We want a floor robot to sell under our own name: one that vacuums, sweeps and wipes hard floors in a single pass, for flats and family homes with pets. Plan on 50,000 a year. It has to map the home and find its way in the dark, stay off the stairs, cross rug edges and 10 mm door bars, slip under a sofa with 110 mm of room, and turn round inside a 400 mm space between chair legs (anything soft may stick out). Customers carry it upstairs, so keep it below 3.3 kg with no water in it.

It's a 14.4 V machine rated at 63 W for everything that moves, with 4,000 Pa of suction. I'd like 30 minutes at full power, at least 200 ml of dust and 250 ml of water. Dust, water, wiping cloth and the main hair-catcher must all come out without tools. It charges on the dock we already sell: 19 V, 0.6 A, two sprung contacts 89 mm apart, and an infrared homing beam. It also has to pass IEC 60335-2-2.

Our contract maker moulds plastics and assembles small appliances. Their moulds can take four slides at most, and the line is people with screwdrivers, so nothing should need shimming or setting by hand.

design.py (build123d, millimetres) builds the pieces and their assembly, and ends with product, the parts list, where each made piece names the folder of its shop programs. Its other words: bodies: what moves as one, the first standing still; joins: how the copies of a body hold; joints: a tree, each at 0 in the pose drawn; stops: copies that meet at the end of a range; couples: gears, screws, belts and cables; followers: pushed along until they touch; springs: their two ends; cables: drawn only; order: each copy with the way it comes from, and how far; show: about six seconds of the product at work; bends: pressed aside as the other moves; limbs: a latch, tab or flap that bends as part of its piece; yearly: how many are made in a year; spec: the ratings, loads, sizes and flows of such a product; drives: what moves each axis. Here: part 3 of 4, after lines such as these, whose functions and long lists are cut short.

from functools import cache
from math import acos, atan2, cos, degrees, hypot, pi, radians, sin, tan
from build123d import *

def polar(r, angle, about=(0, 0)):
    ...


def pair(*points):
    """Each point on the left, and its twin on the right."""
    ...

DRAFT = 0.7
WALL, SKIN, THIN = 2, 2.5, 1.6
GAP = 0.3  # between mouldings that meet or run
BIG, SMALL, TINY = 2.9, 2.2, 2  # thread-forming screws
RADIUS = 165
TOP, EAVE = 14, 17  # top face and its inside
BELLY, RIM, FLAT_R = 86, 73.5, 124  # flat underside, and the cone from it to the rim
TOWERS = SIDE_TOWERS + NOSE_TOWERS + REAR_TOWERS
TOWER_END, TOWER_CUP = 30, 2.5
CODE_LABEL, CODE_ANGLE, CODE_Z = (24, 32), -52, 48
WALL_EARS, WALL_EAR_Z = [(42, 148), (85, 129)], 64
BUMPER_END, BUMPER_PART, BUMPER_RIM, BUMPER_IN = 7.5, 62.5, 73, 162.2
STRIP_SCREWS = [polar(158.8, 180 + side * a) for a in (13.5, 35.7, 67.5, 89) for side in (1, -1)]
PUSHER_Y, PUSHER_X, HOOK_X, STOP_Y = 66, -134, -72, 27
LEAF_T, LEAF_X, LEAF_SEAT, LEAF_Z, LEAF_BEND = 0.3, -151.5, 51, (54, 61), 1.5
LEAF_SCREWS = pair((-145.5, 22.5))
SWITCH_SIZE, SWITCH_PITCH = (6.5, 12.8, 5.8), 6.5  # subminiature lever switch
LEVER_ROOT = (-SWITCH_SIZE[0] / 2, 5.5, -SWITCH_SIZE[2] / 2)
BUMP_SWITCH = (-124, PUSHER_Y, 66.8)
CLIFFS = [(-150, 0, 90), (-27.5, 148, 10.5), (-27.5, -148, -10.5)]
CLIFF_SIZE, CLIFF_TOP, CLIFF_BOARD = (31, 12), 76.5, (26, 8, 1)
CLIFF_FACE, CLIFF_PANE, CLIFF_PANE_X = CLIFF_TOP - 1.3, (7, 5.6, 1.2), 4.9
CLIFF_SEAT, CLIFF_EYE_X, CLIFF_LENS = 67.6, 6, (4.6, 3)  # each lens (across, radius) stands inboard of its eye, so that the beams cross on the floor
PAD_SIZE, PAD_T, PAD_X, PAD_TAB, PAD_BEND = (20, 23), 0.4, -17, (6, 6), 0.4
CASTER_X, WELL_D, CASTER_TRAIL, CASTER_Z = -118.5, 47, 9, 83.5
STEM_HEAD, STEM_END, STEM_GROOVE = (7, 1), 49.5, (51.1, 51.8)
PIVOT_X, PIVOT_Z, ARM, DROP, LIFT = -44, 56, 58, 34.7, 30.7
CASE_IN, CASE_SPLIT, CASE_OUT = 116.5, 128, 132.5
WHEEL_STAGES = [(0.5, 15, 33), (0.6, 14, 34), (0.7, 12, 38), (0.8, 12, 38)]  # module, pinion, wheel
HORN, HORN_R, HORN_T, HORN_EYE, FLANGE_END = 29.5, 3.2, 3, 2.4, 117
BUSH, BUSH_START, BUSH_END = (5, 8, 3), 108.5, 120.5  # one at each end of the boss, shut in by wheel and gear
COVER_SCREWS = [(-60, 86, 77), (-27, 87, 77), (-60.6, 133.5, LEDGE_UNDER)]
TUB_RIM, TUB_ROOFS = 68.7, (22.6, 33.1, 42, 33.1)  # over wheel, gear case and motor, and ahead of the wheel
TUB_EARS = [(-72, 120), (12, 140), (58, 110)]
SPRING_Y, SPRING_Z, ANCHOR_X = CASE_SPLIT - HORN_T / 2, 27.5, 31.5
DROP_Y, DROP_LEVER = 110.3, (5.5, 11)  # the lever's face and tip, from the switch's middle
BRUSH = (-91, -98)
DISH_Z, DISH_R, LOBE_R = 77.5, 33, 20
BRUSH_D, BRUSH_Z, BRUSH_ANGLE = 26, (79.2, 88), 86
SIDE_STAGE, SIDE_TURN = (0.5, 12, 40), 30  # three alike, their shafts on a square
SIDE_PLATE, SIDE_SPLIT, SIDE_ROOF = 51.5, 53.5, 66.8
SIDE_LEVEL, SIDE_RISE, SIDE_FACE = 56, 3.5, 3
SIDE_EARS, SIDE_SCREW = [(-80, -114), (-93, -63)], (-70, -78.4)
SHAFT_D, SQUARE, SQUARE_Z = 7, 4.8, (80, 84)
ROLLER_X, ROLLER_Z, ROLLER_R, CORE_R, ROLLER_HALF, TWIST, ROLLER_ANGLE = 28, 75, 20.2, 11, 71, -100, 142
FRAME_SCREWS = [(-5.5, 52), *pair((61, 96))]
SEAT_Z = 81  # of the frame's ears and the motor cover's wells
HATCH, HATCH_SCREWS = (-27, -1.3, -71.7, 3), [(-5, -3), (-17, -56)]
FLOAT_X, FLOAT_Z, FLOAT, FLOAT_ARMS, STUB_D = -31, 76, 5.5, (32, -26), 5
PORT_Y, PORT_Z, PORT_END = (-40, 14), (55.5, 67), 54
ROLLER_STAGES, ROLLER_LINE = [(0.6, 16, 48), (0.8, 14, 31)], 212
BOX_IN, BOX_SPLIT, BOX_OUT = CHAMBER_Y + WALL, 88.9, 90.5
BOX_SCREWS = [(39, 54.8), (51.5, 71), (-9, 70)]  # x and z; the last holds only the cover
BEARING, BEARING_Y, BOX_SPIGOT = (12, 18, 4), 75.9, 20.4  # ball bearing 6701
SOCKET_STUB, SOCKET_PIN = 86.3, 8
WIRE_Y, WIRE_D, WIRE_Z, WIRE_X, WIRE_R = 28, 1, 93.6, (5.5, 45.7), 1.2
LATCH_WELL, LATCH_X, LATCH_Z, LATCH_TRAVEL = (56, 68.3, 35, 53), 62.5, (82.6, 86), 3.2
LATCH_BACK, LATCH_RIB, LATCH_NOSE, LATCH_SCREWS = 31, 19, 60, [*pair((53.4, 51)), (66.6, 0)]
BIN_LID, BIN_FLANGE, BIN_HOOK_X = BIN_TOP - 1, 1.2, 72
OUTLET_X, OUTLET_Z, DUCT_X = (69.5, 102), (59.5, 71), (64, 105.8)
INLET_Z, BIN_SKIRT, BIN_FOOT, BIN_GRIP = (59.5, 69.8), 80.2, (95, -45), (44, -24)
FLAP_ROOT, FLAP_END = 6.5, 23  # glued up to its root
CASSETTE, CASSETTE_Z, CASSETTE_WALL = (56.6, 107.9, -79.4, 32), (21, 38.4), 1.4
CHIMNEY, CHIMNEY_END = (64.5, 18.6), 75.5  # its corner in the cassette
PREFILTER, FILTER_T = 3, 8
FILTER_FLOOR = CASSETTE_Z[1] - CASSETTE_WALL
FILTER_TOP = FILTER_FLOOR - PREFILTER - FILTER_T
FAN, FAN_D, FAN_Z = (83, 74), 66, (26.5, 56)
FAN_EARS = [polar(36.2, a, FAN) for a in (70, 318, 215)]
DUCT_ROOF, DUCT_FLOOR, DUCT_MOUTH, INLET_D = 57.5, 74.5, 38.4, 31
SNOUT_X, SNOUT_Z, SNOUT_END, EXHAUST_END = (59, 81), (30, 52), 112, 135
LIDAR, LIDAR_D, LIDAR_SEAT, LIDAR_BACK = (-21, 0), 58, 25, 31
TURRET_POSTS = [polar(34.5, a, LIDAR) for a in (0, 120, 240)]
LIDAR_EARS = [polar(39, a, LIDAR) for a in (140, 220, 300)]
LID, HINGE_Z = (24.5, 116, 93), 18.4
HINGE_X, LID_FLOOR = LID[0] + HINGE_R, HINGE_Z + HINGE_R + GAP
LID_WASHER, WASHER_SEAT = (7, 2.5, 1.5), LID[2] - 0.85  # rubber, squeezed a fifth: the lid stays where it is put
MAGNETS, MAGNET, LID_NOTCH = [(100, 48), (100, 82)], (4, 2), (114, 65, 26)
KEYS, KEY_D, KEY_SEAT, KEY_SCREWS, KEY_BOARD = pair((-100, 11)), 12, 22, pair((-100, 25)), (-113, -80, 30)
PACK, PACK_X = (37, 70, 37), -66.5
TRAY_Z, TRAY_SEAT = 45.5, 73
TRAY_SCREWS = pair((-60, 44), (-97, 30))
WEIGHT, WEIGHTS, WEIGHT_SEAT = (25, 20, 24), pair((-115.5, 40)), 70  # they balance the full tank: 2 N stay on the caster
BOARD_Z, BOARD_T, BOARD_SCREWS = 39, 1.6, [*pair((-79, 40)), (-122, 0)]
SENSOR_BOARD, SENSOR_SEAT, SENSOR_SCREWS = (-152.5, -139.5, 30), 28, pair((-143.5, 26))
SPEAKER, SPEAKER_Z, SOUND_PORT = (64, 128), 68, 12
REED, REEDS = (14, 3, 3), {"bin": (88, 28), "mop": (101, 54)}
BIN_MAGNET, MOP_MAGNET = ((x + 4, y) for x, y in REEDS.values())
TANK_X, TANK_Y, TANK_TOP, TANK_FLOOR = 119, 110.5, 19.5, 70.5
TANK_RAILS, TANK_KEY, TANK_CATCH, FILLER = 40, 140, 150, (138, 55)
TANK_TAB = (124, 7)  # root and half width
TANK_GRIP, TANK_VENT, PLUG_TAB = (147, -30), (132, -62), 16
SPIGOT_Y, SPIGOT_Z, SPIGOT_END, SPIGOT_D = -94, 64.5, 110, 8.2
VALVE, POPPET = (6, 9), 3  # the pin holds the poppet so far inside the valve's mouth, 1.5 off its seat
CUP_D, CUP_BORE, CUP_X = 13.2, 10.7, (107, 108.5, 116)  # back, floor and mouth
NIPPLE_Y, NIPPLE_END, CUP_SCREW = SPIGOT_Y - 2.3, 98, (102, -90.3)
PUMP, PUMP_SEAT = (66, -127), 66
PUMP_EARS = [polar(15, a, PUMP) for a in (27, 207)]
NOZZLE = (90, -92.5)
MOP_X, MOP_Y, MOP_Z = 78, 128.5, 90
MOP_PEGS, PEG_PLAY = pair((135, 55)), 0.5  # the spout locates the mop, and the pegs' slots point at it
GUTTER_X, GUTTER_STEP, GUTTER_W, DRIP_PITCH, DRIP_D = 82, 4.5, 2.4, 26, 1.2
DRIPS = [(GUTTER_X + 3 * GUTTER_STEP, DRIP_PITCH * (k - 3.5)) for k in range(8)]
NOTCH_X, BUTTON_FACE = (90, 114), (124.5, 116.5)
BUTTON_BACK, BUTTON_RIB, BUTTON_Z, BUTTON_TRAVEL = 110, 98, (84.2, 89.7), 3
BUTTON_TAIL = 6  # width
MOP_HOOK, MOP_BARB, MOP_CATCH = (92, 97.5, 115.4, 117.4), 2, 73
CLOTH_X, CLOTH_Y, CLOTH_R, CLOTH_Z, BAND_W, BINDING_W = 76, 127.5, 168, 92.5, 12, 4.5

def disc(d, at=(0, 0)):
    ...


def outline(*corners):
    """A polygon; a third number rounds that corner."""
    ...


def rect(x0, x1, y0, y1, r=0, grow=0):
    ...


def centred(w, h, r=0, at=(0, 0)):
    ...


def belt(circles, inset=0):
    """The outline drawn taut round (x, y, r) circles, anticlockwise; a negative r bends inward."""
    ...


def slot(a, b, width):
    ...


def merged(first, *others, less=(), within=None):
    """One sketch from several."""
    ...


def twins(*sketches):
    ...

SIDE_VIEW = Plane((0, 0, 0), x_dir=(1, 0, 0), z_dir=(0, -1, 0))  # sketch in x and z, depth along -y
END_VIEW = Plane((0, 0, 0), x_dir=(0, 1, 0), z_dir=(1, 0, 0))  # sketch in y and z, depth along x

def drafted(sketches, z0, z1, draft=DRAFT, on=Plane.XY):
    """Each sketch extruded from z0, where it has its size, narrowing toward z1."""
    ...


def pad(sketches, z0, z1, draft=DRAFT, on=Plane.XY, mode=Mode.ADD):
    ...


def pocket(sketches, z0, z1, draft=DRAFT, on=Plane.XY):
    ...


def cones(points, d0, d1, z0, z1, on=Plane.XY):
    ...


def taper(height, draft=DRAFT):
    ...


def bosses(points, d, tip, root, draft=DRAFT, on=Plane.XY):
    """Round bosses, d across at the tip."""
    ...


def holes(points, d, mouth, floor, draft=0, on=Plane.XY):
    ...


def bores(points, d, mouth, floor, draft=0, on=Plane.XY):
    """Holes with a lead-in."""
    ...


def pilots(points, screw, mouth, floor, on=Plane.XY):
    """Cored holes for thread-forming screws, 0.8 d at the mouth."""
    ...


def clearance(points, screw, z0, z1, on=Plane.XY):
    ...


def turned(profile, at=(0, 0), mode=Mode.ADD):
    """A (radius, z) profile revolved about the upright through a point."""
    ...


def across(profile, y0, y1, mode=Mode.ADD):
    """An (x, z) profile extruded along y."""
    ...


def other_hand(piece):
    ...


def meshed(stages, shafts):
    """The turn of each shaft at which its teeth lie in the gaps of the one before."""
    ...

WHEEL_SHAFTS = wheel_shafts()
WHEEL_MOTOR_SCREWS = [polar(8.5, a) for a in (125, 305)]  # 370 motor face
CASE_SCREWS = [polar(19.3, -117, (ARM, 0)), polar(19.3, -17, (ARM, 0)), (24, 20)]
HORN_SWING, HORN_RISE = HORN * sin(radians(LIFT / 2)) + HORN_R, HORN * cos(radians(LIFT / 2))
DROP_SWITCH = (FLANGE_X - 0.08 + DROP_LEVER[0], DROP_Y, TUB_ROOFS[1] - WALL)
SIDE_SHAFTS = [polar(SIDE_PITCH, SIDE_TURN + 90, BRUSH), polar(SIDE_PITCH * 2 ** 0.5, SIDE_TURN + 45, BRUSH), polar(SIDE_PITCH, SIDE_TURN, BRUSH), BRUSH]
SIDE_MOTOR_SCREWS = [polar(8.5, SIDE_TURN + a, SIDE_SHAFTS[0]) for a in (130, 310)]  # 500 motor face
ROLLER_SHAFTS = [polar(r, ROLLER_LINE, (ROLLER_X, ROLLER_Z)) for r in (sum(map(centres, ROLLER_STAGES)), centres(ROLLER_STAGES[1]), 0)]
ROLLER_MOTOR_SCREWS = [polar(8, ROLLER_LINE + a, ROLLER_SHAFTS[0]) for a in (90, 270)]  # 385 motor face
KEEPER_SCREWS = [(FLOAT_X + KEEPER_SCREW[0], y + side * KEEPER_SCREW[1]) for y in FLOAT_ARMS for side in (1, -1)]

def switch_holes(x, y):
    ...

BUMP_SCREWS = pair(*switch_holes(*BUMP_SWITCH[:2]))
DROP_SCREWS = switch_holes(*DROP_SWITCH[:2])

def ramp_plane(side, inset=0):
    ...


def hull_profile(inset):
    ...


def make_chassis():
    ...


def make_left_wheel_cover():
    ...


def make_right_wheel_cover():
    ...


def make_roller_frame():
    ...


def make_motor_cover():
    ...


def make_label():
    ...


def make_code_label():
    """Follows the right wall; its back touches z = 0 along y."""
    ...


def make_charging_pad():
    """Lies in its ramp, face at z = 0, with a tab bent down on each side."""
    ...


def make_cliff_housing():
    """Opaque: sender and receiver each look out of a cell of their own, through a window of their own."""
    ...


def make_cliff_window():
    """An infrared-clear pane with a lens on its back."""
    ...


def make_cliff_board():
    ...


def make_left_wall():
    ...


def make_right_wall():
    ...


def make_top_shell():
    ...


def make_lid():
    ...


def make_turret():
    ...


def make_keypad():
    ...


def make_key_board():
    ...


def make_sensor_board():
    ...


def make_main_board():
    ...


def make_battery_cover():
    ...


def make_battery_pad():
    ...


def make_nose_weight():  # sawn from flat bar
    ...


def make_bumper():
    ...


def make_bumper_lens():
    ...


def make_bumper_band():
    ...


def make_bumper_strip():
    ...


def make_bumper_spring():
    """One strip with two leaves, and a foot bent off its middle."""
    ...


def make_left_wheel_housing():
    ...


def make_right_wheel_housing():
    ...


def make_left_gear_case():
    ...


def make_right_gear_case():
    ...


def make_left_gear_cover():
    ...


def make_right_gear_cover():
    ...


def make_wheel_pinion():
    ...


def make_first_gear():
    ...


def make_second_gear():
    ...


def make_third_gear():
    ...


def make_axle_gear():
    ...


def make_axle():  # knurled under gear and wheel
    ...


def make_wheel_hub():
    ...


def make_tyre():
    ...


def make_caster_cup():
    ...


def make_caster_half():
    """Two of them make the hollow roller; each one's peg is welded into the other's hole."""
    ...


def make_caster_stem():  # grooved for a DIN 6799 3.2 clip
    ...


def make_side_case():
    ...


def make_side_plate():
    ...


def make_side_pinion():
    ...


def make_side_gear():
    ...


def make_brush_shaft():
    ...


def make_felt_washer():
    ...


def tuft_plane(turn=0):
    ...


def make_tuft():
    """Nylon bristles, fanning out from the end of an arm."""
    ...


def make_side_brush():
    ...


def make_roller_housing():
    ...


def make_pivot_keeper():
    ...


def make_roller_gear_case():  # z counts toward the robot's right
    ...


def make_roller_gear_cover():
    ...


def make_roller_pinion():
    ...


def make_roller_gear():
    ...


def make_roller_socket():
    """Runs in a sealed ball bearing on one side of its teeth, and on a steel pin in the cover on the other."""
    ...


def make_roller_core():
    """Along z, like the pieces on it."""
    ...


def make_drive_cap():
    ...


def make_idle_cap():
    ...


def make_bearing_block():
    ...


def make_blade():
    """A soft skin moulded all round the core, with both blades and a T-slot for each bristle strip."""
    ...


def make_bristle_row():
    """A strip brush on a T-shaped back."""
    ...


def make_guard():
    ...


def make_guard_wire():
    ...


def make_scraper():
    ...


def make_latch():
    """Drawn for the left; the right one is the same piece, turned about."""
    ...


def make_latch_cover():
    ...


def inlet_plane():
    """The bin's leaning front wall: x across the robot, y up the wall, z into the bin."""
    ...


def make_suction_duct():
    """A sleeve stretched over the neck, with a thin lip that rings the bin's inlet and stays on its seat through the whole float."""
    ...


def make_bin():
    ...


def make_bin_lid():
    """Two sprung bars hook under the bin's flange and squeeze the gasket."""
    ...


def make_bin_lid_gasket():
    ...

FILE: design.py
def make_inlet_flap():
    with BuildPart() as part:
        pad(rect(PORT_Y[0] - 1.8, PORT_Y[1] + 1.8, 0, FLAP_END, 1.5), 0, 0.5, 0)
    return part.part


def cassette_rim(grow=0):
    return rect(CASSETTE[0] - 1.6, CASSETTE[1] + 1.6, CASSETTE[2] - 1.6, CASSETTE[3] + 0.5, 3.6, grow)


def filter_plan(grow=0):
    return rect(CASSETTE[0], CASSETTE[1], CASSETTE[2], CHIMNEY[1] + CASSETTE_WALL, 2, grow - CASSETTE_WALL)


def make_filter_frame():
    """A tray under the bin's lid, with a coarse screen for a floor; the clean air crosses over the filter and goes down a chimney to the outlet."""
    (top, bottom), chimney = CASSETTE_Z, lambda grow: rect(CHIMNEY[0], CASSETTE[1], CHIMNEY[1], CASSETTE[3], 2, grow)
    with BuildPart() as part:
        pad(rect(*CASSETTE, 2), top, bottom, 0.55)
        pad(cassette_rim(), top, top + CASSETTE_WALL, 0)
        pad(chimney(0), top, CHIMNEY_END, 0.55)
        pocket(rect(*CASSETTE, 2, -CASSETTE_WALL), top, FILTER_TOP, 0.55)
        pocket([filter_plan(), rect(CASSETTE[0], CASSETTE[1], CHIMNEY[1], CASSETTE[3], 2, -CASSETTE_WALL)], top, FILTER_FLOOR, 0.55)
        pocket(chimney(-CASSETTE_WALL), top, CHIMNEY_END - CASSETTE_WALL, 0.55)
        pocket(rect(*OUTLET_X, *OUTLET_Z, 2), -CASSETTE[3] - 1, -CASSETTE[3] + 3, 0, SIDE_VIEW)
        with Locations(filter_plan().center() + Vector(0, 0, bottom)), GridLocations(7.9, 12, 6, 8):
            Box(6.5, 10.6, 4, mode=Mode.SUBTRACT)
    return part.part


def make_filter_foam():
    with BuildPart() as part:
        pad(filter_plan(-0.15), 0, PREFILTER, 0)
    return part.part


def make_filter_seal():
    """On the cassette's rim; the bin's lid squeezes it by a quarter."""
    with BuildPart() as part:
        pad(cassette_rim() - cassette_rim(-3.1), 0, 2, 0)
    return part.part


def make_outlet_seal():
    """Between the chimney and the bin's wall, round the outlet."""
    with BuildPart() as part:
        pad(rect(*OUTLET_X, *OUTLET_Z, 2, 3.2) - rect(*OUTLET_X, *OUTLET_Z, 2), 0, 3, 0)
    return part.part


def make_fan_duct():
    end = FAN[1] + INLET_D / 2 + 4
    with BuildPart() as part:
        pad(rect(*DUCT_X, DUCT_MOUTH, end), DUCT_ROOF + WALL, DUCT_FLOOR - 1)
        pad(merged(rect(*DUCT_X, DUCT_MOUTH, end), disc(INLET_D + 16, FAN), *(slot(p, FAN, 8) for p in FAN_EARS)), DUCT_ROOF, DUCT_ROOF + WALL, 0)
        bosses(FAN_EARS[2:], 2 * BIG, DUCT_ROOF + 11, DUCT_ROOF + WALL)
        pocket(rect(DUCT_X[0] + 2.3, DUCT_X[1] - 2.3, DUCT_ROOF + WALL, OUTLET_Z[1] + 0.6, 1), -DUCT_MOUTH + 0.1, -end + WALL, on=SIDE_VIEW)
        holes([FAN], INLET_D, DUCT_ROOF - 1, DUCT_ROOF + 4, DRAFT)
        holes([FAN], INLET_D + 12.4, DUCT_ROOF - 1, DUCT_ROOF + 0.5)  # seats the gasket
        clearance(FAN_EARS[:2], BIG, DUCT_ROOF - 1, DUCT_ROOF + WALL)
        pilots(FAN_EARS[2:], BIG, DUCT_ROOF, DUCT_ROOF + 9.8)
    return part.part


def make_bin_gasket():
    with BuildPart() as part:
        pad(rect(*DUCT_X, DUCT_ROOF - 1.2, DUCT_FLOOR, 1) - rect(*OUTLET_X, *OUTLET_Z, 1), 0, 4, 0)
    return part.part


def make_fan_gasket():
    with BuildPart() as part:
        pad(disc(INLET_D + 12) - disc(INLET_D), 0, 3, 0)
    return part.part


def make_exhaust_duct():
    """Flares from the fan's snout to the left vents; z counts toward the robot's right."""
    snout = lambda grow: rect(*SNOUT_X, *SNOUT_Z, 2, grow)
    with BuildPart() as part:
        pad(snout(3.6), -EXHAUST_END, -SNOUT_END + 4, 4)
        pocket(snout(2), -EXHAUST_END, -SNOUT_END, 4)
        pocket(snout(0.05), -SNOUT_END + 4, -SNOUT_END - 0.5, 0.55)
    return part.part


def make_exhaust_foam():
    with BuildPart() as part:
        pad(rect(*SNOUT_X, *SNOUT_Z, 2, 2.4), 0, 6, 0)
    return part.part


# ---- Water
def tank_plan(inset=0):
    return merged(disc(2 * (RADIUS - inset)), within=rect(TANK_X + inset, 200, inset - TANK_Y, TANK_Y - inset))


def make_tank():
    groove = lambda grow: twins(rect(TANK_X - 1 + grow, TANK_KEY + 0.5 + grow, TANK_RAILS - 0.15 - grow, TANK_RAILS + THIN + 0.15 + grow))
    with BuildPart() as part:
        pad(tank_plan(), TANK_TOP, TANK_FLOOR)
        pocket(merged(disc(2 * (RADIUS - WALL)), within=rect(TANK_X + WALL, 200, 3.5 - TANK_Y, TANK_Y - 3.5)), TANK_TOP, TANK_FLOOR - WALL)
        pad(twins(rect(TANK_X + 1, 146, 24, 25.8), rect(TANK_X + 1, 133, 72, 73.8)), TANK_FLOOR - 1, TANK_TOP + 20, 0.55)  # baffles
        pad(groove(WALL), TANK_FLOOR - 1, TANK_FLOOR - 2.3 - WALL, 0)
        pocket(groove(0), TANK_FLOOR, TANK_FLOOR - 2.3, 0)  # runs on the rails
        spigot = [(SPIGOT_Y, SPIGOT_Z)]  # holds the valve
        bosses(spigot, SPIGOT_D, SPIGOT_END + 0.8, TANK_X + 1.5, on=END_VIEW)
        add(cones(spigot, SPIGOT_D - 0.8, SPIGOT_D, SPIGOT_END, SPIGOT_END + 0.8, END_VIEW))
        bores(spigot, VALVE[0] - 0.15, SPIGOT_END, SPIGOT_END + VALVE[1], on=END_VIEW)
        holes(spigot, VALVE[0] - 1.4, SPIGOT_END, TANK_X + 4, 0.55, END_VIEW)
    return part.part


def make_tank_lid():
    nail = (FILLER[0], FILLER[1] - PLUG_TAB - 4)
    with BuildPart() as part:
        pad(tank_plan(), TANK_TOP, EAVE + 0.2, 0)
        pad(merged(disc(2 * (RADIUS - WALL - 0.1)), less=[disc(2 * (RADIUS - WALL - 1.4))], within=rect(TANK_X + 6, 200, -120, 120)), TANK_TOP, TANK_TOP + 2, 0)  # tongue for the weld
        pad(rect(TANK_X + WALL + 0.15, TANK_X + WALL + 1.4, -100, 100), TANK_TOP, TANK_TOP + 2, 0)
        pad(merged(disc(25, FILLER), slot(FILLER, nail, 11.6)), TANK_TOP, TANK_TOP + WALL, 0)
        pocket(merged(disc(21.6, FILLER), slot(FILLER, nail, 8.2)), EAVE, TANK_TOP + 0.1, 0)
        pad(centred(12.6, 27.6, 4, TANK_GRIP), TANK_TOP, TANK_TOP + 8)
        pocket(centred(9, 24, 2.2, TANK_GRIP), EAVE, TANK_TOP + 6.2)
        holes([TANK_VENT], 2, EAVE, TANK_TOP + 1)
        holes([FILLER], 14, EAVE, 30)
        pad(rect(TANK_CATCH, TANK_CATCH + 5.5, -TANK_TAB[1], TANK_TAB[1], 0, 1.2), TANK_TOP, TANK_TOP + 0.8, 0)
        pocket(rect(TANK_CATCH, TANK_CATCH + 5.5, -TANK_TAB[1], TANK_TAB[1]), EAVE, EAVE + 1.6, 0)  # takes the detent
    return part.part


def make_fill_plug():
    with BuildPart() as part:
        turned([(0, -1.8), (10.4, -1.8), (10.4, 0), (7.3, 0), (7.3, 2), (7.7, 2.5), (6.6, 5), (5.2, 5), (5.4, 0), (0, 0)])
        pad(slot((0, 0), (0, -PLUG_TAB), 7), -1.8, -0.6, 0)
    return part.part


def make_water_inlet():
    """A rigid cup for the seal, with the pin that opens the tank's valve, a barbed nipple for the hose, and an ear for its screw."""
    (back, floor, mouth), axis, nipple = CUP_X, [(SPIGOT_Y, SPIGOT_Z)], [(NIPPLE_Y, SPIGOT_Z)]
    with BuildPart() as part:
        add(cones(axis, CUP_D, CUP_D, back, mouth, END_VIEW))
        pad(slot(CUP_SCREW, (back + 1, CUP_SCREW[1]), 5.2), SPIGOT_Z, SPIGOT_Z - WALL, 0)
        add(cones(nipple, 3.8, 3.8, back, NIPPLE_END + 3, END_VIEW) + cones(nipple, 4.6, 3.2, NIPPLE_END + 3, NIPPLE_END, END_VIEW))
        bores(axis, CUP_BORE, mouth, floor, 0.55, END_VIEW)
        bosses(axis, 1.6, SPIGOT_END + POPPET, floor, on=END_VIEW)
        holes(nipple, 2, NIPPLE_END, floor, 0.55, END_VIEW)
        clearance([CUP_SCREW], SMALL, SPIGOT_Z - 3, SPIGOT_Z + 1)
    return part.part


def make_water_seat():  # seals on the tank's spigot, shut in between the cup's floor and the rear wall; along z from that floor
    length, outer, inner = CUP_X[2] - CUP_X[1], CUP_BORE / 2 + 0.08, SPIGOT_D / 2
    with BuildPart() as part:
        turned([(inner + 0.2, 0), (outer, 0), (outer, length), (inner + 0.4, length), (inner - 0.3, length - 2), (inner - 0.3, length - 3), (inner + 0.2, length - 4)])
    return part.part


# ---- Mop
def carrier_body(inset, top):
    """Leans in from the underside to the cloth, at the front and at the sides."""
    sections = []
    for z in (70, top):
        drop = MOP_Z - z
        x, y, r = MOP_X - 0.66 * drop + 1.2 * inset, MOP_Y + 1.32 * drop - 1.66 * inset, 4 + 0.6 * drop - inset
        sections.append(outline((x, -y, r), (200, -y), (200, y), (x, y, r)).outer_wire().moved(Pos(0, 0, z)))
    plan = merged(disc(2 * (RADIUS + 0.05 - inset)), within=rect(MOP_X - 12 + inset, 200, -200, 200)).face()
    return Solid.make_loft(sections, ruled=True) & drafted(plan.fillet_2d(12 - inset, plan.vertices().group_by(Axis.X)[0]), 69, 94, 0.9)[0]


def hull(inset):
    return Solid.revolve(outline(*hull_profile(inset)).moved(SIDE_VIEW.location), 360, Axis.Z)


def face_y(x):
    """Where the mop button's face stands."""
    return BUTTON_FACE[0] + (BUTTON_FACE[1] - BUTTON_FACE[0]) * (x - NOTCH_X[0]) / (NOTCH_X[1] - NOTCH_X[0])


def wing_rooms():
    """Over the rails that the buttons' wings run on."""
    return drafted(twins(*(rect(x, x + 4, BUTTON_BACK - 4.2, BUTTON_BACK + 2.15) for x in (NOTCH_X[0] - 3.5, NOTCH_X[1] - 0.5))), MOP_Z + 1, BUTTON_Z[0] - 0.2)


def gutters():
    """One feed to the middle, halved three times, so that every drip hole is equally far from the spout; the plate is welded on along their edges."""
    bend = (GUTTER_X, NOZZLE[1] + NOZZLE[0] - GUTTER_X)
    runs, ends = [(NOZZLE, bend), (bend, (GUTTER_X, 0))], [0]
    for k in range(3):
        x, half = GUTTER_X + (k + 1) * GUTTER_STEP, 2 * DRIP_PITCH / 2 ** k
        runs += [run for y in ends for run in (((x - GUTTER_STEP, y), (x, y)), ((x, y - half), (x, y + half)))]
        ends = [y + side * half for y in ends for side in (1, -1)]
    return merged(*(slot(a, b, GUTTER_W) for a, b in runs))


def make_mop_carrier():
    x0, x1 = NOTCH_X
    wing = BUTTON_BACK + 1.8
    rails = [rect(x, x + 2.8, BUTTON_BACK - 4, wing) for x in (x0 - 3.3, x1 + 0.5)]
    with BuildPart() as part:
        add(carrier_body(0, MOP_Z))
        room = carrier_body(WALL, MOP_Z - WALL) - drafted(twins(rect(x0 - 1.9, x1 + 1.9, wing, 170)), MOP_Z, 65) - drafted(twins(rect(x0 + 7, x1 - 7, BUTTON_RIB - 1.8, BUTTON_RIB)), MOP_Z, BUTTON_Z[0])
        add(room, mode=Mode.SUBTRACT)
        add(Compound(drafted(twins(rect(x0, x1, wing - 1, 170)), MOP_Z + 1, 65)) - hull(-2.3), mode=Mode.SUBTRACT)
        pad(twins(*rails, rect(x0 - 1.6, x0 - 0.5, wing - 1, wing + 1), rect(x1 + 0.5, x1 + 1.6, wing - 1, wing + 1)), BUTTON_Z[0] - 0.2, BUTTON_Z[0] - 2, 0)  # rails for the buttons
        bosses([NOZZLE], 7, BELLY - 3, MOP_Z - 1)  # takes the spout
        bosses([MOP_MAGNET], MAGNET[0] + 3, BELLY, MOP_Z - 1)
        add(hull(-GAP), mode=Mode.SUBTRACT)
        # Room for the buttons, gutter and pegs
        pocket(twins(outline((x0 + 0.2, wing - 2), (x1 - 0.2, wing - 2), (x1 - 0.2, face_y(x1) + 0.3), (x0 + 0.2, face_y(x0) + 0.3))), 70, BUTTON_Z[0], 0)
        pocket(twins(rect(x0 - 3.2, x1 + 3.2, BUTTON_RIB, wing + 0.2)), MOP_Z - WALL - 0.1, MOP_Z + 1, 0)
        add(wing_rooms(), mode=Mode.SUBTRACT)
        pocket(merged(disc(2 * RADIUS - 36), within=rect(NOZZLE[0] + 9, 200, -82, 82)).face() - [disc(16, p) for p in MOP_PEGS] - rect(0, 200, -4, 4)
               - slot((NOZZLE[0], MOP_MAGNET[1]), MOP_MAGNET, 9), MOP_Z - 3, MOP_Z + 1, 0)
        pocket(gutters(), MOP_Z + 1, MOP_Z - 1, 0)
        holes([MOP_MAGNET], MAGNET[0] + 0.1, MOP_Z + 1, MOP_Z - 0.3 - MAGNET[1])
        holes([NOZZLE], 4.2, BELLY - 3, BELLY + 0.2)
        holes([NOZZLE], GUTTER_W - 0.2, BELLY, MOP_Z + 1, DRAFT)
        bosses(MOP_PEGS, 4, 75.5, MOP_Z - 1)
    return part.part


def mop_plan(x, y, r):
    plan = merged(disc(2 * r), within=outline((x, -y - 1.5, 3), (200, 19 - y), (200, y - 19), (x, y + 1.5, 3))).face()
    return Sketch([plan.fillet_2d(r - CLOTH_R + 18, [v for v in plan.vertices() if x + 10 < v.X < r - 10])])


def make_mop_plate():
    with BuildPart() as part:
        pad(mop_plan(MOP_X - 1, MOP_Y + 1, CLOTH_R + 1.5), MOP_Z, MOP_Z + WALL, 15)
        holes(DRIPS, DRIP_D, MOP_Z - 1, MOP_Z + 3)
    return part.part


def barb_window():
    return drafted(rect(*MOP_HOOK[:2], MOP_HOOK[3], MOP_HOOK[3] + MOP_BARB, 0, taper(20)), MOP_CATCH + 20, MOP_CATCH)[0]

def make_left_mop_button():
    x0, x1 = NOTCH_X[0] + 0.45, NOTCH_X[1] - 0.45
    a, b = BUTTON_Z
    face = outline((x0, face_y(x0)), (x0, face_y(x0) - WALL), (x1, face_y(x1) - WALL), (x1, face_y(x1)))
    ribbed = merged(face, *(disc(1.3, (x, face_y(x) - 0.25)) for x in (x0 + 1.6 + 2.2 * k for k in range(10))))
    wings, tip = rect(x0 - 3.5, x1 + 3.5, BUTTON_BACK, BUTTON_BACK + WALL), MOP_HOOK[3] + MOP_BARB
    with BuildPart() as part:
        pad(ribbed, b - WALL, 79)
        # Stem, wings, spring guide and hook
        pad([ribbed, wings, outline((x0, face_y(x0) - 1), (x0, BUTTON_BACK), (x1, BUTTON_BACK), (x1, face_y(x1) - 1))], b - WALL, b, 0)
        pad(wings, b - WALL, a)
        tails = [rect(x, x + BUTTON_TAIL, BUTTON_RIB + BUTTON_TRAVEL + GAP, BUTTON_BACK) for x in (x0, x1 - BUTTON_TAIL)]
        pad(tails, b - WALL, MOP_Z - GAP / 2, 0)  # they bear on the mop plate, so that a pull on the hook can't tip the button
        add(cones([((x0 + x1) / 2, b - WALL)], 2.6, 2.6, -BUTTON_BACK, -BUTTON_RIB - BUTTON_TRAVEL, SIDE_VIEW))
        hook = outline((MOP_HOOK[2], b), (MOP_HOOK[2] + 0.25, MOP_CATCH - 3), (MOP_HOOK[3], MOP_CATCH - 3), (tip, MOP_CATCH - 0.6), (tip, MOP_CATCH), (MOP_HOOK[3], MOP_CATCH), (MOP_HOOK[3], b))
        add(drafted(hook, x0, x1, 0, END_VIEW)[0] & drafted(rect(*MOP_HOOK[:2], 100, 130, 0, 0.17), b - WALL, 65)[0])
        add(barb_window(), mode=Mode.SUBTRACT)
    return part.part


def make_right_mop_button():
    return other_hand(make_left_mop_button())


def cloth_plan(inset=0):
    return mop_plan(CLOTH_X, CLOTH_Y - inset, CLOTH_R - inset)


def behind_band():
    return rect(CLOTH_X + BAND_W, 200, -200, 200)


def make_cloth_backing():
    with BuildPart() as part:
        pad(cloth_plan(), 0, 1, 0)
    return part.part


def make_cloth_pile():
    with BuildPart() as part:
        pad(cloth_plan(BINDING_W) & behind_band(), 0, 4, 0)
    return part.part


def make_cloth_band():
    with BuildPart() as part:
        pad(cloth_plan() - behind_band(), 0, 2, 0)
    return part.part


def make_cloth_binding():
    with BuildPart() as part:
        pad((cloth_plan() & behind_band()) - cloth_plan(BINDING_W), 0, 3, 0)
    return part.part


# ---- Bought parts, to their catalogue sizes
def turned_part(profile):
    with BuildPart() as part:
        turned(profile)
    return part.part


def screw(d, length, head, high, point):
    with BuildPart() as part:
        turned([(0, -length), (point[0] / 2, -length), (d / 2, point[1] - length), (d / 2, 0), (head / 2, 0), (head / 2, 0.5 * high), (0.32 * head, high), (0, high)])
        pocket([centred(0.5 * head, 0.13 * head), centred(0.13 * head, 0.5 * head)], high, 0.45 * high, 0)
    return part.part


def tapping(d, length):
    return screw(d, length, *{BIG: (5.5, 2.4), SMALL: (4.2, 1.8), TINY: (3.8, 1.66)}[d], (0.2 * d, 0.8 * d))


def machine_screw(d, length):
    return screw(d, length, *{2: (4, 1.6), 2.5: (5, 2.1), 3: (5.6, 2.4)}[d], (0.76 * d, 0.12 * d))


def dowel(d, length):
    return turned_part([(0, 0), (d / 2 - 0.2, 0), (d / 2, 0.2), (d / 2, length - 0.2), (d / 2 - 0.2, length), (0, length)])


def sleeve(outer, inner, length):
    return turned_part([(inner / 2, 0), (outer / 2, 0), (outer / 2, length), (inner / 2, length)])


def motor_can(d, length, boss, shaft, tapped, circle, encoder=False):
    """Face at z = 0, shaft along +z."""
    with BuildPart() as part:
        turned([(0, -length - 1.5), (4, -length - 1.5), (4, -length), (d / 2, -length, 0.5), (d / 2, 0, 1), (boss / 2, 0), (boss / 2, 1.5), (0, 1.5)])
        pad([centred(0.6, 2.4, 0, (side * (d / 2 - 3), 0)) for side in (1, -1)], -length, -length - 3.5, 0)
        if encoder:
            pad(disc(d - 1), -length - 1.5, -length - 3.1, 0)
            pad(centred(11, 3.6, 0, (0, 8.2)), -length - 3.1, -length - 8, 0)
        holes([(0, 0)], shaft + 0.1, -length - 9, 2)
        holes([(side * circle / 2, 0) for side in (1, -1)], tapped, 1, -4)
    return part.part


def motor_shaft(d, length, out, magnet=False):
    with BuildPart() as part:
        pad(disc(d), -length - (7 if magnet else 1), out, 0)
        if magnet:
            pad(disc(11), -length - 4.2, -length - 7, 0)
    return part.part


def lever_switch():
    """Lies under z = 0, its plunger toward -x."""
    with BuildPart() as part:
        pad(centred(*SWITCH_SIZE[:2], 0.4), 0, -SWITCH_SIZE[2], 0)
        pad([centred(3, 0.5, 0, (SWITCH_SIZE[0] / 2 + 1.5, y)) for y in (-5, 0, 5)], -2.4, -3.4, 0)
        holes(switch_holes(0, 0), 2.1, 1, -7)
    return part.part


def switch_lever(reach, tip=5.5):
    x, y, _ = LEVER_ROOT
    with BuildPart() as part:
        pad(outline((x, y), (0.4 - reach, -0.4), (0.4 - reach, -tip), (-reach, -tip), (-reach, -0.3), (x - 0.4, y)), -0.9, -4.9, 0)
    return part.part


def fan_case():
    with BuildPart() as part:
        turned([(0, FAN_Z[0] + 4), (FAN_D / 2, FAN_Z[0] + 4, 5), (FAN_D / 2, FAN_Z[1], 4), (0, FAN_Z[1])], FAN)
        pad(rect(*SNOUT_X, *SNOUT_Z, 2), -FAN[1], -SNOUT_END, 0, SIDE_VIEW)
        pad([disc(36, FAN), centred(12, 26, 1, (FAN[0] + 12, FAN[1]))], FAN_Z[0], FAN_Z[0] + 4, 0)
        pad([slot(p, FAN, 8) for p in FAN_EARS], FAN_Z[1] - 2.5, FAN_Z[1], 0)
        holes([FAN], FAN_D - 6, FAN_Z[0] + 10, FAN_Z[1] - 3)
        holes([FAN], INLET_D - 2, FAN_Z[1] - 4, FAN_Z[1] + 1)
        holes([FAN], 3.1, FAN_Z[0] + 2, FAN_Z[0] + 11)
        pocket(rect(SNOUT_X[0], SNOUT_X[1], FAN_Z[0] + 10, SNOUT_Z[1], 0, -1.5), -FAN[1] - 10, -SNOUT_END - 1, 0, SIDE_VIEW)
        clearance(FAN_EARS, BIG, FAN_Z[1] - 3, FAN_Z[1] + 1)
    return part.part


def fan_impeller():
    back = FAN_Z[0] + 11
    with BuildPart() as part:
        pad(disc(52), back, back + 1.5, 0)
        pad(disc(3), FAN_Z[0] + 2.2, back + 5, 0)
        pad([outline((11, 0), (25, 6), (24.6, 7), (10.6, 1)).rotate(Axis.Z, 40 * k) for k in range(9)], back + 1.5, FAN_Z[1] - 4, 0)
    return part.part


def lidar_base():
    motor = polar(46, 95, LIDAR)
    with BuildPart() as part:
        pad(belt([(*LIDAR, 34), (*motor, 13)]), EAVE + 2.5, LIDAR_BACK, 0)
        pad(disc(24, motor), LIDAR_BACK, 46, 0)
        pad([slot(p, LIDAR, 8) for p in LIDAR_EARS], LIDAR_SEAT, LIDAR_SEAT + 2.5, 0)
        holes([LIDAR], 20.2, EAVE, 28)
        clearance(LIDAR_EARS, BIG, LIDAR_SEAT - 1, LIDAR_SEAT + 4)
    return part.part


def lidar_head():
    with BuildPart() as part:
        turned([(0, 3.2), (LIDAR_D / 2, 3.2, 2), (LIDAR_D / 2, EAVE + 2.2), (10, EAVE + 2.2), (10, 27.8), (0, 27.8)])
        holes([(-9, 9.5), (9, 9.5)], 7, -LIDAR_D, -LIDAR_D / 2 + 5, on=END_VIEW)
    return part.part


def battery_pack():
    """Four 18650 cells in a sleeve, along y."""
    with BuildPart() as part:
        across(centred(PACK[0], PACK[2], 9.2), -PACK[1] / 2, PACK[1] / 2)
    return part.part


def pump_unit():
    with BuildPart() as part:
        turned([(0, 30), (10, 30, 1), (10, 46), (9, 46), (9, PUMP_SEAT + 4), (0, PUMP_SEAT + 4)], PUMP)
        pad(slot(*PUMP_EARS, 7), PUMP_SEAT - WALL, PUMP_SEAT, 0)
        pad([centred(0.6, 2, 0, (PUMP[0] + dx, PUMP[1])) for dx in (-6, 6)], 30, 27.5, 0)
        add(cones([(PUMP[0] + dx, 38) for dx in (-4, 4)], 4, 4, -PUMP[1], -PUMP[1] - 14, SIDE_VIEW))
        clearance(PUMP_EARS, BIG, PUMP_SEAT - 3, PUMP_SEAT + 1)
    return part.part


def poppet_valve():
    """Mouth at z = 0. Drawn open, as the inlet's pin holds it; its spring shuts it when the tank is pulled out."""
    d, length = VALVE
    with BuildPart() as part:
        turned([(1.5, 0), (d / 2, 0), (d / 2, length), (d / 2 - 0.6, length), (d / 2 - 0.6, 1.5), (1.5, 1.5)])
        turned([(0, POPPET), (1.8, POPPET), (1.8, POPPET + 1), (0.6, POPPET + 1), (0.6, length), (0, length)])
        pad(centred(d - 0.6, 0.8), length - 1, length, 0)
    return part.part


def e_clip():
    with BuildPart() as part:
        pad(disc(7) - disc(3.2) - rect(0, 4, -1.35, 1.35), 0, 0.6, 0)
    return part.part


def block(sketch, height):
    with BuildPart() as part:
        pad(sketch, 0, height, 0)
    return part.part


# ---- Coil springs: outside, wire, fitted length
SPRING_X = PIVOT_X + HORN_SWING - HORN_R + HORN_EYE / 2  # the edge of the horn's hole, with the wheel dropped
WHEEL_SPRING = (6.5, 0.8, round(ANCHOR_X + BIG / 2 - SPRING_X, 1))  # inside its hooks, from there round the anchor screw
LATCH_SPRING = (3.8, 0.35, LATCH_BACK - LATCH_RIB)
BUTTON_SPRING = (4, 0.4, BUTTON_BACK - BUTTON_RIB)
LATCH_MID, BUTTON_MID = (LATCH_X, sum(LATCH_Z) / 2 + 0.2), (sum(NOTCH_X) / 2, BUTTON_Z[1] - WALL)


def coil(outer, wire, length):
    return sleeve(outer, outer - 2 * wire, length)


def make_wheel_spring():
    return coil(*WHEEL_SPRING)


def make_latch_spring():
    return coil(*LATCH_SPRING)


def make_button_spring():
    return coil(*BUTTON_SPRING)


# ---- Places
SIDES = {"left": 1, "right": -1}
FLIP = Rot(180, 0, 0)
WHEEL_TURNS, ROLLER_TURNS = meshed(WHEEL_STAGES, WHEEL_SHAFTS), meshed(ROLLER_STAGES, ROLLER_SHAFTS)
SIDE_TURNS = meshed([SIDE_STAGE] * 3, SIDE_SHAFTS)
SIDE_TURNS = [t + (BRUSH_ANGLE - SIDE_TURNS[3]) * (-SIDE_STAGE[2] / SIDE_STAGE[1]) ** (3 - k) for k, t in enumerate(SIDE_TURNS)]
WHEEL_MOTOR, ROLLER_MOTOR, SIDE_MOTOR = (24.4, 30.8, 6.5, 2, 3, 17), (27.7, 37.8, 10, 2.3, 2.5, 16), (32, 19.5, 6.5, 2, 2, 17)  # can, length, boss, shaft, screws, their circle


def at(point, z, turn=0):
    return Pos(point[0], point[1], z) * Rot(0, 0, turn)


def on_arm(side, point=(0, 0), z=0, turn=0):
    return Pos(PIVOT_X, 0, PIVOT_Z) * Rot(-90 * side, 0, 0) * Rot(0, 0, -side * DROP) * at((point[0], side * point[1]), z, side * turn)


def on_roller(point=(0, 0), z=0, turn=0):
    return SIDE_VIEW.location * at(point, z, turn)


def along_y(point, y, side):
    return Pos(point[0], y, point[1]) * Rot(-90 * side, 0, 0)


BUMP_PLACES = [at((BUMP_SWITCH[0], side * BUMP_SWITCH[1]), BUMP_SWITCH[2]) for side in (1, -1)]
DROP_PLACES = [at(DROP_SWITCH, DROP_SWITCH[2] - SWITCH_SIZE[2]) * FLIP, at((DROP_SWITCH[0], -DROP_SWITCH[1]), DROP_SWITCH[2])]
FLAP_PLACE = inlet_plane().location * Pos(0, 0.5, THIN + 0.2)
WHEEL_MOTOR_PLACES = [on_arm(side, z=CASE_IN, turn=125) for side in (1, -1)]
SIDE_MOTOR_PLACE, ROLLER_MOTOR_PLACE = at(SIDE_SHAFTS[0], SIDE_PLATE, SIDE_TURN + 130), on_roller(ROLLER_SHAFTS[0], BOX_IN, ROLLER_LINE + 90)


if __name__ == "__main__":
    long_big, big, small, long_small, switch_screw = tapping(BIG, 22), tapping(BIG, 9.5), tapping(SMALL, 6.5), tapping(SMALL, 9.5), tapping(TINY, 12)
    pin14, window, cliff_board, switch, magnet = dowel(2, 14), make_cliff_window(), make_cliff_board(), lever_switch(), dowel(*MAGNET)
    wheel_parts = [make_wheel_pinion(), make_first_gear(), make_second_gear(), make_third_gear(), make_axle_gear()]
    wheel_can, wheel_rotor = motor_can(*WHEEL_MOTOR, encoder=True), motor_shaft(2, WHEEL_MOTOR[1], 7.4, magnet=True)
    axle, hub, tyre, bush, wheel_spring = make_axle(), make_wheel_hub(), make_tyre(), sleeve(BUSH[1], BUSH[0], BUSH[2]), make_wheel_spring()
    side_gear, tuft, bristles, keeper, wire, latch = make_side_gear(), make_tuft(), make_bristle_row(), make_pivot_keeper(), make_guard_wire(), make_latch()
    charging_pad, latch_spring, button_spring, tape, mount = make_charging_pad(), make_latch_spring(), make_button_spring(), block(centred(20, 60), 0.5), sleeve(8, 3.3, 1.5)
    bump_lever, drop_lever = switch_lever(BUMP_SWITCH[0] - PUSHER_X - 0.4), switch_lever(*DROP_LEVER)
    cliff_housing, weight, reed = make_cliff_housing(), make_nose_weight(), block(centred(*REED[:2]), REED[2])
    wheel_axis, roller_axis, caster, both = WHEEL_SHAFTS[4], ROLLER_SHAFTS[2], Pos(CASTER_X, 0, 0), (1, -1)
    assembly = Compound(children=[
        Location() * make_chassis(),  # Chassis-1
        Location() * make_left_wheel_cover(),  # Left wheel cover-1
        Location() * make_right_wheel_cover(),  # Right wheel cover-1
        *[at((x, s * y), z + WALL) * small for s in both for x, y, z in COVER_SCREWS],  # Wheel cover screw
        Location() * make_roller_frame(),  # Roller frame-1
        *[at(p, SEAT_Z + WALL) * big for p in FRAME_SCREWS],  # Frame screw
        Location() * make_motor_cover(),  # Motor cover-1
        *[at(p, SEAT_Z + 1.5) * small for p in HATCH_SCREWS],  # Motor cover screw
        Pos(0, 0, BELLY - GAP) * make_label(),  # Label-1
        Rot(0, 0, CODE_ANGLE) * Pos(RADIUS - 0.25, 0, CODE_Z) * Rot(0, 0.65, 0) * END_VIEW.location * make_code_label(),  # Code label-1
        *[ramp_plane(s).location * Pos(PAD_X, 0, 0) * charging_pad for s in both],  # Charging pad
        *[at(c, 0, c[2]) * cliff_housing for c in CLIFFS],  # Cliff housing
        *[at(c, CLIFF_FACE - CLIFF_PANE[2], c[2]) * Pos(s * CLIFF_PANE_X, 0) * window for c in CLIFFS for s in both],  # Cliff window
        *[at(c, CLIFF_SEAT - CLIFF_BOARD[2], c[2]) * cliff_board for c in CLIFFS],  # Cliff board
        Location() * make_left_wall(),  # Left wall-1
        Location() * make_right_wall(),  # Right wall-1
        *[at(p, WALL_EAR_Z - WALL) * FLIP * big for p in pair(*WALL_EARS)],  # Wall screw
        Location() * make_top_shell(),  # Top shell-1
        *[at(p, TOWER_END + SKIN) * big for p in TOWERS],  # Body screw
        Location() * make_lid(),  # Lid-1
        *[along_y((HINGE_X, HINGE_Z), s * (LID[2] - 6), s) * dowel(2.5, 10) for s in both],  # Lid pin
        *[along_y((HINGE_X, HINGE_Z), s * WASHER_SEAT, s) * sleeve(*LID_WASHER) for s in both],  # Lid washer
        *[at(p, LID_FLOOR - 1.1 - MAGNET[1]) * magnet for p in MAGNETS],  # Lid magnet
        *[at(p, LID_FLOOR + 1 - MAGNET[1]) * magnet for p in MAGNETS],  # Shell magnet
        Location() * make_turret(),  # Turret-1
        *[at(p, EAVE) * long_small for p in TURRET_POSTS],  # Turret screw
        Location() * lidar_base(),  # Laser base-1
        at(LIDAR, 0) * lidar_head(),  # Laser head-1
        *[at(p, LIDAR_SEAT + 2.5) * big for p in LIDAR_EARS],  # Laser screw
        Location() * make_keypad(),  # Keypad-1
        Pos(0, 0, KEY_SEAT + BOARD_T) * FLIP * make_key_board(),  # Key board-1
        *[at(p, KEY_SEAT + BOARD_T) * small for p in KEY_SCREWS],  # Key board screw
        Pos(0, 0, SENSOR_SEAT) * make_sensor_board(),  # Sensor board-1
        *[at(p, SENSOR_SEAT + BOARD_T) * small for p in SENSOR_SCREWS],  # Sensor board screw
        Pos(PACK_X, 0, BELLY - SKIN - PACK[2] / 2) * battery_pack(),  # Battery-1
        Pos(PACK_X, 0, BELLY - SKIN - PACK[2] - 1.5) * make_battery_pad(),  # Battery pad-1
        Location() * make_battery_cover(),  # Battery cover-1
        *[at(p, TRAY_SEAT - WALL) * FLIP * big for p in TRAY_SCREWS],  # Battery cover screw
        Pos(0, 0, BOARD_Z + BOARD_T) * FLIP * make_main_board(),  # Main board-1
        *[at(p, BOARD_Z) * FLIP * big for p in BOARD_SCREWS],  # Board screw
        at(SPEAKER, SPEAKER_Z) * turned_part([(0, -5), (7, -5), (7, -2.5), (11, -2), (11, 0), (0, 0)]),  # Speaker-1
        *[at(p, BELLY - SKIN - REED[2]) * reed for p in REEDS.values()],  # Reed switch
        *[at(p, WEIGHT_SEAT - WEIGHT[2]) * weight for p in WEIGHTS],  # Nose weight
        *[at(p, WEIGHT_SEAT - WEIGHT[2]) * FLIP * tapping(BIG, 32) for p in WEIGHTS],  # Weight screw

        Location() * make_bumper(),  # Bumper-1
        Location() * make_bumper_lens(),  # Bumper lens-1
        Location() * make_bumper_band(),  # Bumper band-1
        Location() * make_bumper_strip(),  # Bumper strip-1
        *[at(p, BUMPER_RIM + 1.1) * small for p in STRIP_SCREWS],  # Strip screw
        Location() * make_bumper_spring(),  # Bumper spring-1
        *[at(p, LEAF_SEAT - LEAF_T) * FLIP * small for p in LEAF_SCREWS],  # Leaf screw
        *[place * switch for place in BUMP_PLACES],  # Bump switch
        *[place * bump_lever for place in BUMP_PLACES],  # Bump lever
        *[at(p, BUMP_SWITCH[2] - SWITCH_SIZE[2]) * FLIP * switch_screw for p in BUMP_SCREWS],  # Bump switch screw

        caster * make_caster_cup(),  # Caster cup-1
        caster * make_caster_stem(),  # Caster stem-1
        caster * Pos(0, 0, STEM_GROOVE[0] + 0.05) * e_clip(),  # Caster clip-1
        *[caster * along_y((-CASTER_TRAIL, CASTER_Z), 0, s) * make_caster_half() for s in both],  # Caster half
        caster * along_y((-CASTER_TRAIL, CASTER_Z), -14, 1) * dowel(2.5, 28),  # Caster pin-1

        Location() * make_left_wheel_housing(),  # Left wheel housing-1
        Location() * make_right_wheel_housing(),  # Right wheel housing-1
        *[at((x, s * y), TUB_RIM - SKIN) * FLIP * big for s in both for x, y in TUB_EARS],  # Housing screw
        *[place * switch for place in DROP_PLACES],  # Drop switch
        *[place * drop_lever for place in DROP_PLACES],  # Drop lever
        *[at((x, s * y), DROP_SWITCH[2] - SWITCH_SIZE[2]) * FLIP * switch_screw for s in both for x, y in DROP_SCREWS],  # Drop switch screw
        *[Pos(SPRING_X, s * SPRING_Y, SPRING_Z) * Rot(0, 90, 0) * wheel_spring for s in both],  # Wheel spring
        *[at((ANCHOR_X, s * SPRING_Y), SPRING_Z - 0.4) * FLIP * big for s in both],  # Anchor screw
        on_arm(1) * make_left_gear_case(),  # Left gear case-1
        on_arm(-1) * make_right_gear_case(),  # Right gear case-1
        on_arm(1) * make_left_gear_cover(),  # Left gear cover-1
        on_arm(-1) * make_right_gear_cover(),  # Right gear cover-1
        *[on_arm(s, p, CASE_SPLIT + 2) * long_small for s in both for p in CASE_SCREWS],  # Gear case screw
        *[place * wheel_can for place in WHEEL_MOTOR_PLACES],  # Wheel motor
        *[on_arm(s, z=CASE_IN) * wheel_rotor for s in both],  # Wheel rotor
        *[on_arm(s, p, CASE_IN + WALL) * machine_screw(3, 5) for s in both for p in WHEEL_MOTOR_SCREWS],  # Wheel motor screw
        *[on_arm(s, p, CASE_IN + 1) * pin14 for s in both for p in WHEEL_SHAFTS[1:4]],  # Gear pin
        *[on_arm(s, WHEEL_SHAFTS[0], 0, WHEEL_TURNS[0]) * wheel_parts[0] for s in both],  # Wheel pinion
        *[on_arm(s, WHEEL_SHAFTS[1], 0, WHEEL_TURNS[1]) * wheel_parts[1] for s in both],  # First gear
        *[on_arm(s, WHEEL_SHAFTS[2], 0, WHEEL_TURNS[2]) * wheel_parts[2] for s in both],  # Second gear
        *[on_arm(s, WHEEL_SHAFTS[3], 0, WHEEL_TURNS[3]) * wheel_parts[3] for s in both],  # Third gear
        *[on_arm(s, wheel_axis, 0, WHEEL_TURNS[4]) * wheel_parts[4] for s in both],  # Axle gear
        *[on_arm(s, wheel_axis, z) * bush for s in both for z in (BUSH_START, BUSH_END - BUSH[2])],  # Axle bush
        *[on_arm(s, wheel_axis) * axle for s in both],  # Axle
        *[on_arm(s, wheel_axis) * hub for s in both],  # Wheel hub
        *[on_arm(s, wheel_axis) * tyre for s in both],  # Tyre

        Location() * make_side_plate(),  # Side plate-1
        Location() * make_side_case(),  # Side case-1
        *[at(p, SIDE_PLATE) * FLIP * long_big for p in SIDE_EARS],  # Side case screw
        at(SIDE_SCREW, SIDE_PLATE) * FLIP * small,  # Side plate screw-1
        SIDE_MOTOR_PLACE * motor_can(*SIDE_MOTOR),  # Side motor-1
        at(SIDE_SHAFTS[0], SIDE_PLATE) * motor_shaft(2, SIDE_MOTOR[1], 7.7),  # Side rotor-1
        *[at(p, SIDE_SPLIT) * machine_screw(2, 5) for p in SIDE_MOTOR_SCREWS],  # Side motor screw
        *[at(p, SIDE_PLATE + 0.9) * dowel(2, 16) for p in SIDE_SHAFTS[1:3]],  # Side gear pin
        at(BRUSH, SIDE_LEVEL) * pin14,  # Brush pin-1
        at(SIDE_SHAFTS[0], 0, SIDE_TURNS[0]) * make_side_pinion(),  # Side pinion-1
        *[at(SIDE_SHAFTS[k + 1], SIDE_LEVEL + k * SIDE_RISE, SIDE_TURNS[k + 1]) * side_gear for k in range(2)],  # Side gear
        at(BRUSH, 0, BRUSH_ANGLE) * make_brush_shaft(),  # Brush shaft-1
        at(BRUSH, DISH_Z + 0.4) * make_felt_washer(),  # Felt washer-1
        at(BRUSH, 0, BRUSH_ANGLE) * make_side_brush(),  # Side brush-1
        *[at(BRUSH, 0, BRUSH_ANGLE) * tuft_plane(120 * k).location * tuft for k in range(3)],  # Tuft
        at(BRUSH, SQUARE_Z[1] + 1.4) * small,  # Brush screw-1

        Location() * make_roller_housing(),  # Roller housing-1
        *[at((FLOAT_X, y), FLOAT_Z - STUB_D / 2 - 0.1) * keeper for y in FLOAT_ARMS],  # Pivot keeper
        *[at(p, FLOAT_Z - STUB_D / 2 - 0.1 - WALL) * FLIP * small for p in KEEPER_SCREWS],  # Keeper screw
        Location() * make_suction_duct(),  # Suction duct-1
        on_roller() * make_roller_gear_case(),  # Roller gear case-1
        on_roller() * make_roller_gear_cover(),  # Roller gear cover-1
        *[on_roller(p, BOX_OUT) * tapping(SMALL, 18) for p in BOX_SCREWS[:2]],  # Roller case screw
        on_roller(BOX_SCREWS[2], BOX_OUT) * small,  # Roller cover screw-1
        ROLLER_MOTOR_PLACE * motor_can(*ROLLER_MOTOR),  # Roller motor-1
        on_roller(ROLLER_SHAFTS[0], BOX_IN) * motor_shaft(2.3, ROLLER_MOTOR[1], 11.4),  # Roller rotor-1
        *[on_roller(p, BOX_IN + 1.8) * machine_screw(2.5, 5) for p in ROLLER_MOTOR_SCREWS],  # Roller motor screw
        on_roller(ROLLER_SHAFTS[1], BOX_IN + 0.8) * pin14,  # Roller gear pin-1
        on_roller(ROLLER_SHAFTS[0], 0, ROLLER_TURNS[0]) * make_roller_pinion(),  # Roller pinion-1
        on_roller(ROLLER_SHAFTS[1], 0, ROLLER_TURNS[1]) * make_roller_gear(),  # Roller gear-1
        on_roller(roller_axis, 0, ROLLER_TURNS[2]) * make_roller_socket(),  # Roller socket-1
        on_roller(roller_axis, BEARING_Y) * sleeve(BEARING[1], BEARING[1] - 2.9, BEARING[2]),  # Socket bearing-1
        on_roller(roller_axis, BEARING_Y) * sleeve(BEARING[1] - 3, BEARING[0], BEARING[2]),  # Socket bearing ring-1
        on_roller(roller_axis, BOX_OUT - SOCKET_PIN) * dowel(2, SOCKET_PIN),  # Socket pin-1
        on_roller(roller_axis, 0, ROLLER_TURNS[2]) * make_roller_core(),  # Roller core-1
        on_roller(roller_axis, 0, ROLLER_TURNS[2]) * make_drive_cap(),  # Drive cap-1
        on_roller(roller_axis, 0, ROLLER_TURNS[2]) * FLIP * make_idle_cap(),  # Idle cap-1
        along_y(roller_axis, ROLLER_HALF - 4, 1) * dowel(3, 16),  # Roller pin-1
        on_roller(roller_axis, -84.1) * make_bearing_block(),  # Bearing block-1
        on_roller(roller_axis, 0, ROLLER_ANGLE) * make_blade(),  # Blade-1
        *[on_roller(roller_axis, 0, ROLLER_ANGLE + a) * bristles for a in (90, 270)],  # Bristle row
        Location() * make_guard(),  # Guard-1
        *[Pos(0, s * WIRE_Y, 0) * wire for s in both],  # Guard wire
        Location() * make_scraper(),  # Scraper-1
        *[at((LATCH_X, 0), 0, turn) * latch for turn in (0, 180)],  # Latch
        *[along_y(LATCH_MID, s * LATCH_RIB, s) * latch_spring for s in both],  # Latch spring
        Location() * make_latch_cover(),  # Latch cover-1
        *[at(p, LATCH_Z[0] - 2) * FLIP * small for p in LATCH_SCREWS],  # Latch cover screw

        Location() * make_bin(),  # Bin-1
        Location() * make_bin_lid(),  # Bin lid-1
        Pos(0, 0, BIN_LID) * make_bin_lid_gasket(),  # Bin lid gasket-1
        FLAP_PLACE * make_inlet_flap(),  # Inlet flap-1
        at(BIN_MAGNET, BIN_SKIRT - MAGNET[1]) * magnet,  # Bin magnet-1
        Location() * make_filter_frame(),  # Filter frame-1
        Pos(0, 0, FILTER_FLOOR - PREFILTER) * make_filter_foam(),  # Filter foam-1
        Pos(0, 0, FILTER_TOP) * block(filter_plan(-0.1), FILTER_T),  # Filter-1
        Pos(0, 0, CASSETTE_Z[0] - 2) * make_filter_seal(),  # Filter seal-1
        on_roller(z=taper(OUTLET_Z[0] - CASSETTE_Z[0]) - CASSETTE[3] - 3) * make_outlet_seal(),  # Outlet seal-1
        on_roller(z=-DUCT_MOUTH) * make_bin_gasket(),  # Bin gasket-1
        Location() * make_fan_duct(),  # Fan duct-1
        at(FAN, DUCT_ROOF - 2.5) * make_fan_gasket(),  # Fan gasket-1
        *[at(p, FAN_Z[1]) * mount for p in FAN_EARS],  # Fan mount
        Location() * fan_case(),  # Fan-1
        at(FAN, 0) * fan_impeller(),  # Impeller-1
        *[at(p, FAN_Z[1] - 2.5) * FLIP * tapping(BIG, 13) for p in FAN_EARS],  # Fan screw
        on_roller() * make_exhaust_duct(),  # Exhaust duct-1
        on_roller(z=-EXHAUST_END) * make_exhaust_foam(),  # Exhaust foam-1

        Location() * make_tank(),  # Tank-1
        Location() * make_tank_lid(),  # Tank lid-1
        at(FILLER, TANK_TOP + 0.1) * make_fill_plug(),  # Fill plug-1
        at(TANK_VENT, TANK_TOP) * block(disc(8), 0.2),  # Tank vent-1
        END_VIEW.location * at((SPIGOT_Y, SPIGOT_Z), SPIGOT_END) * poppet_valve(),  # Check valve-1
        END_VIEW.location * at((SPIGOT_Y, SPIGOT_Z), CUP_X[1]) * make_water_seat(),  # Water seat-1
        Location() * make_water_inlet(),  # Water inlet-1
        at(CUP_SCREW, SPIGOT_Z - WALL) * FLIP * long_small,  # Inlet screw-1
        Location() * pump_unit(),  # Pump-1
        *[at(p, PUMP_SEAT - WALL) * FLIP * big for p in PUMP_EARS],  # Pump screw
        Location() * make_mop_carrier(),  # Mop carrier-1
        Location() * make_mop_plate(),  # Mop plate-1
        at(MOP_MAGNET, MOP_Z - 0.3 - MAGNET[1]) * magnet,  # Mop magnet-1
        Location() * make_left_mop_button(),  # Left mop button-1
        Location() * make_right_mop_button(),  # Right mop button-1
        *[along_y(BUTTON_MID, s * BUTTON_RIB, s) * button_spring for s in both],  # Button spring
        *[at(p, MOP_Z + WALL) * tape for p in (*pair((108, 72)), (142, 0))],  # Hook tape
        Pos(0, 0, CLOTH_Z) * make_cloth_backing(),  # Cloth backing-1
        Pos(0, 0, CLOTH_Z + 1) * make_cloth_pile(),  # Cloth pile-1

        Pos(0, 0, CLOTH_Z + 1) * make_cloth_band(),  # Cloth band-1
        Pos(0, 0, CLOTH_Z + 1) * make_cloth_binding(),  # Cloth binding-1
    ])


# ---- The product
GREY, WHITE, BLACK, SMOKE = "#b4b5b7 plastic", "#e6e4e2 plastic", "#151517 plastic", "#2a2d38 plastic"
IVORY, RUBBER = "#efe9d8 plastic", "black rubber"
UP, DOWN, LEFT, RIGHT, AHEAD, BEHIND = [0, 0, 1], [0, 0, -1], [0, 1, 0], [0, -1, 0], [-1, 0, 0], [1, 0, 0]


def made(material, finish, *names, **more):
    return {name: {"folder": name.lower().replace(" ", "_"), "material": material, "finish": finish, **more} for name in names}


def bought(what, *names, **more):
    return {name: {"bought": what, **more} for name in names}


def knurled(d, length, name):
    return bought(f"steel pin {d} x {length}, knurled at one end", name, finish="steel", material="steel", grams=round(0.00617 * d * d * length, 1))


def motor(what, can, rotor, sizes, grams):
    tapped = [{"male": False, "d": sizes[4], "pitch": {2: 0.4, 2.5: 0.45, 3: 0.5}[sizes[4]], "from": [x, 0, 0], "to": [x, 0, -4]} for x in (sizes[5] / 2, -sizes[5] / 2)]
    return {**bought(what, can, finish="zinc steel", material="steel", grams=grams[0], threads=tapped), **bought(what, rotor, finish="steel", material="steel", grams=grams[1])}


def copies(name, *numbers):
    """Name-1 to Name-n, or Name-m to Name-n."""
    return [f"{name}-{k}" for k in range(numbers[0] if len(numbers) > 1 else 1, numbers[-1] + 1)]


def share(name, each, n):
    """The copies that the n-th of several like modules has."""
    return copies(name, each * (n - 1) + 1, each * n)


def put(names, way=None, travel=40, **more):
    return {"put": [names] if isinstance(names, str) else names, **({"from": way, "travel": travel} if way else {}), **more}
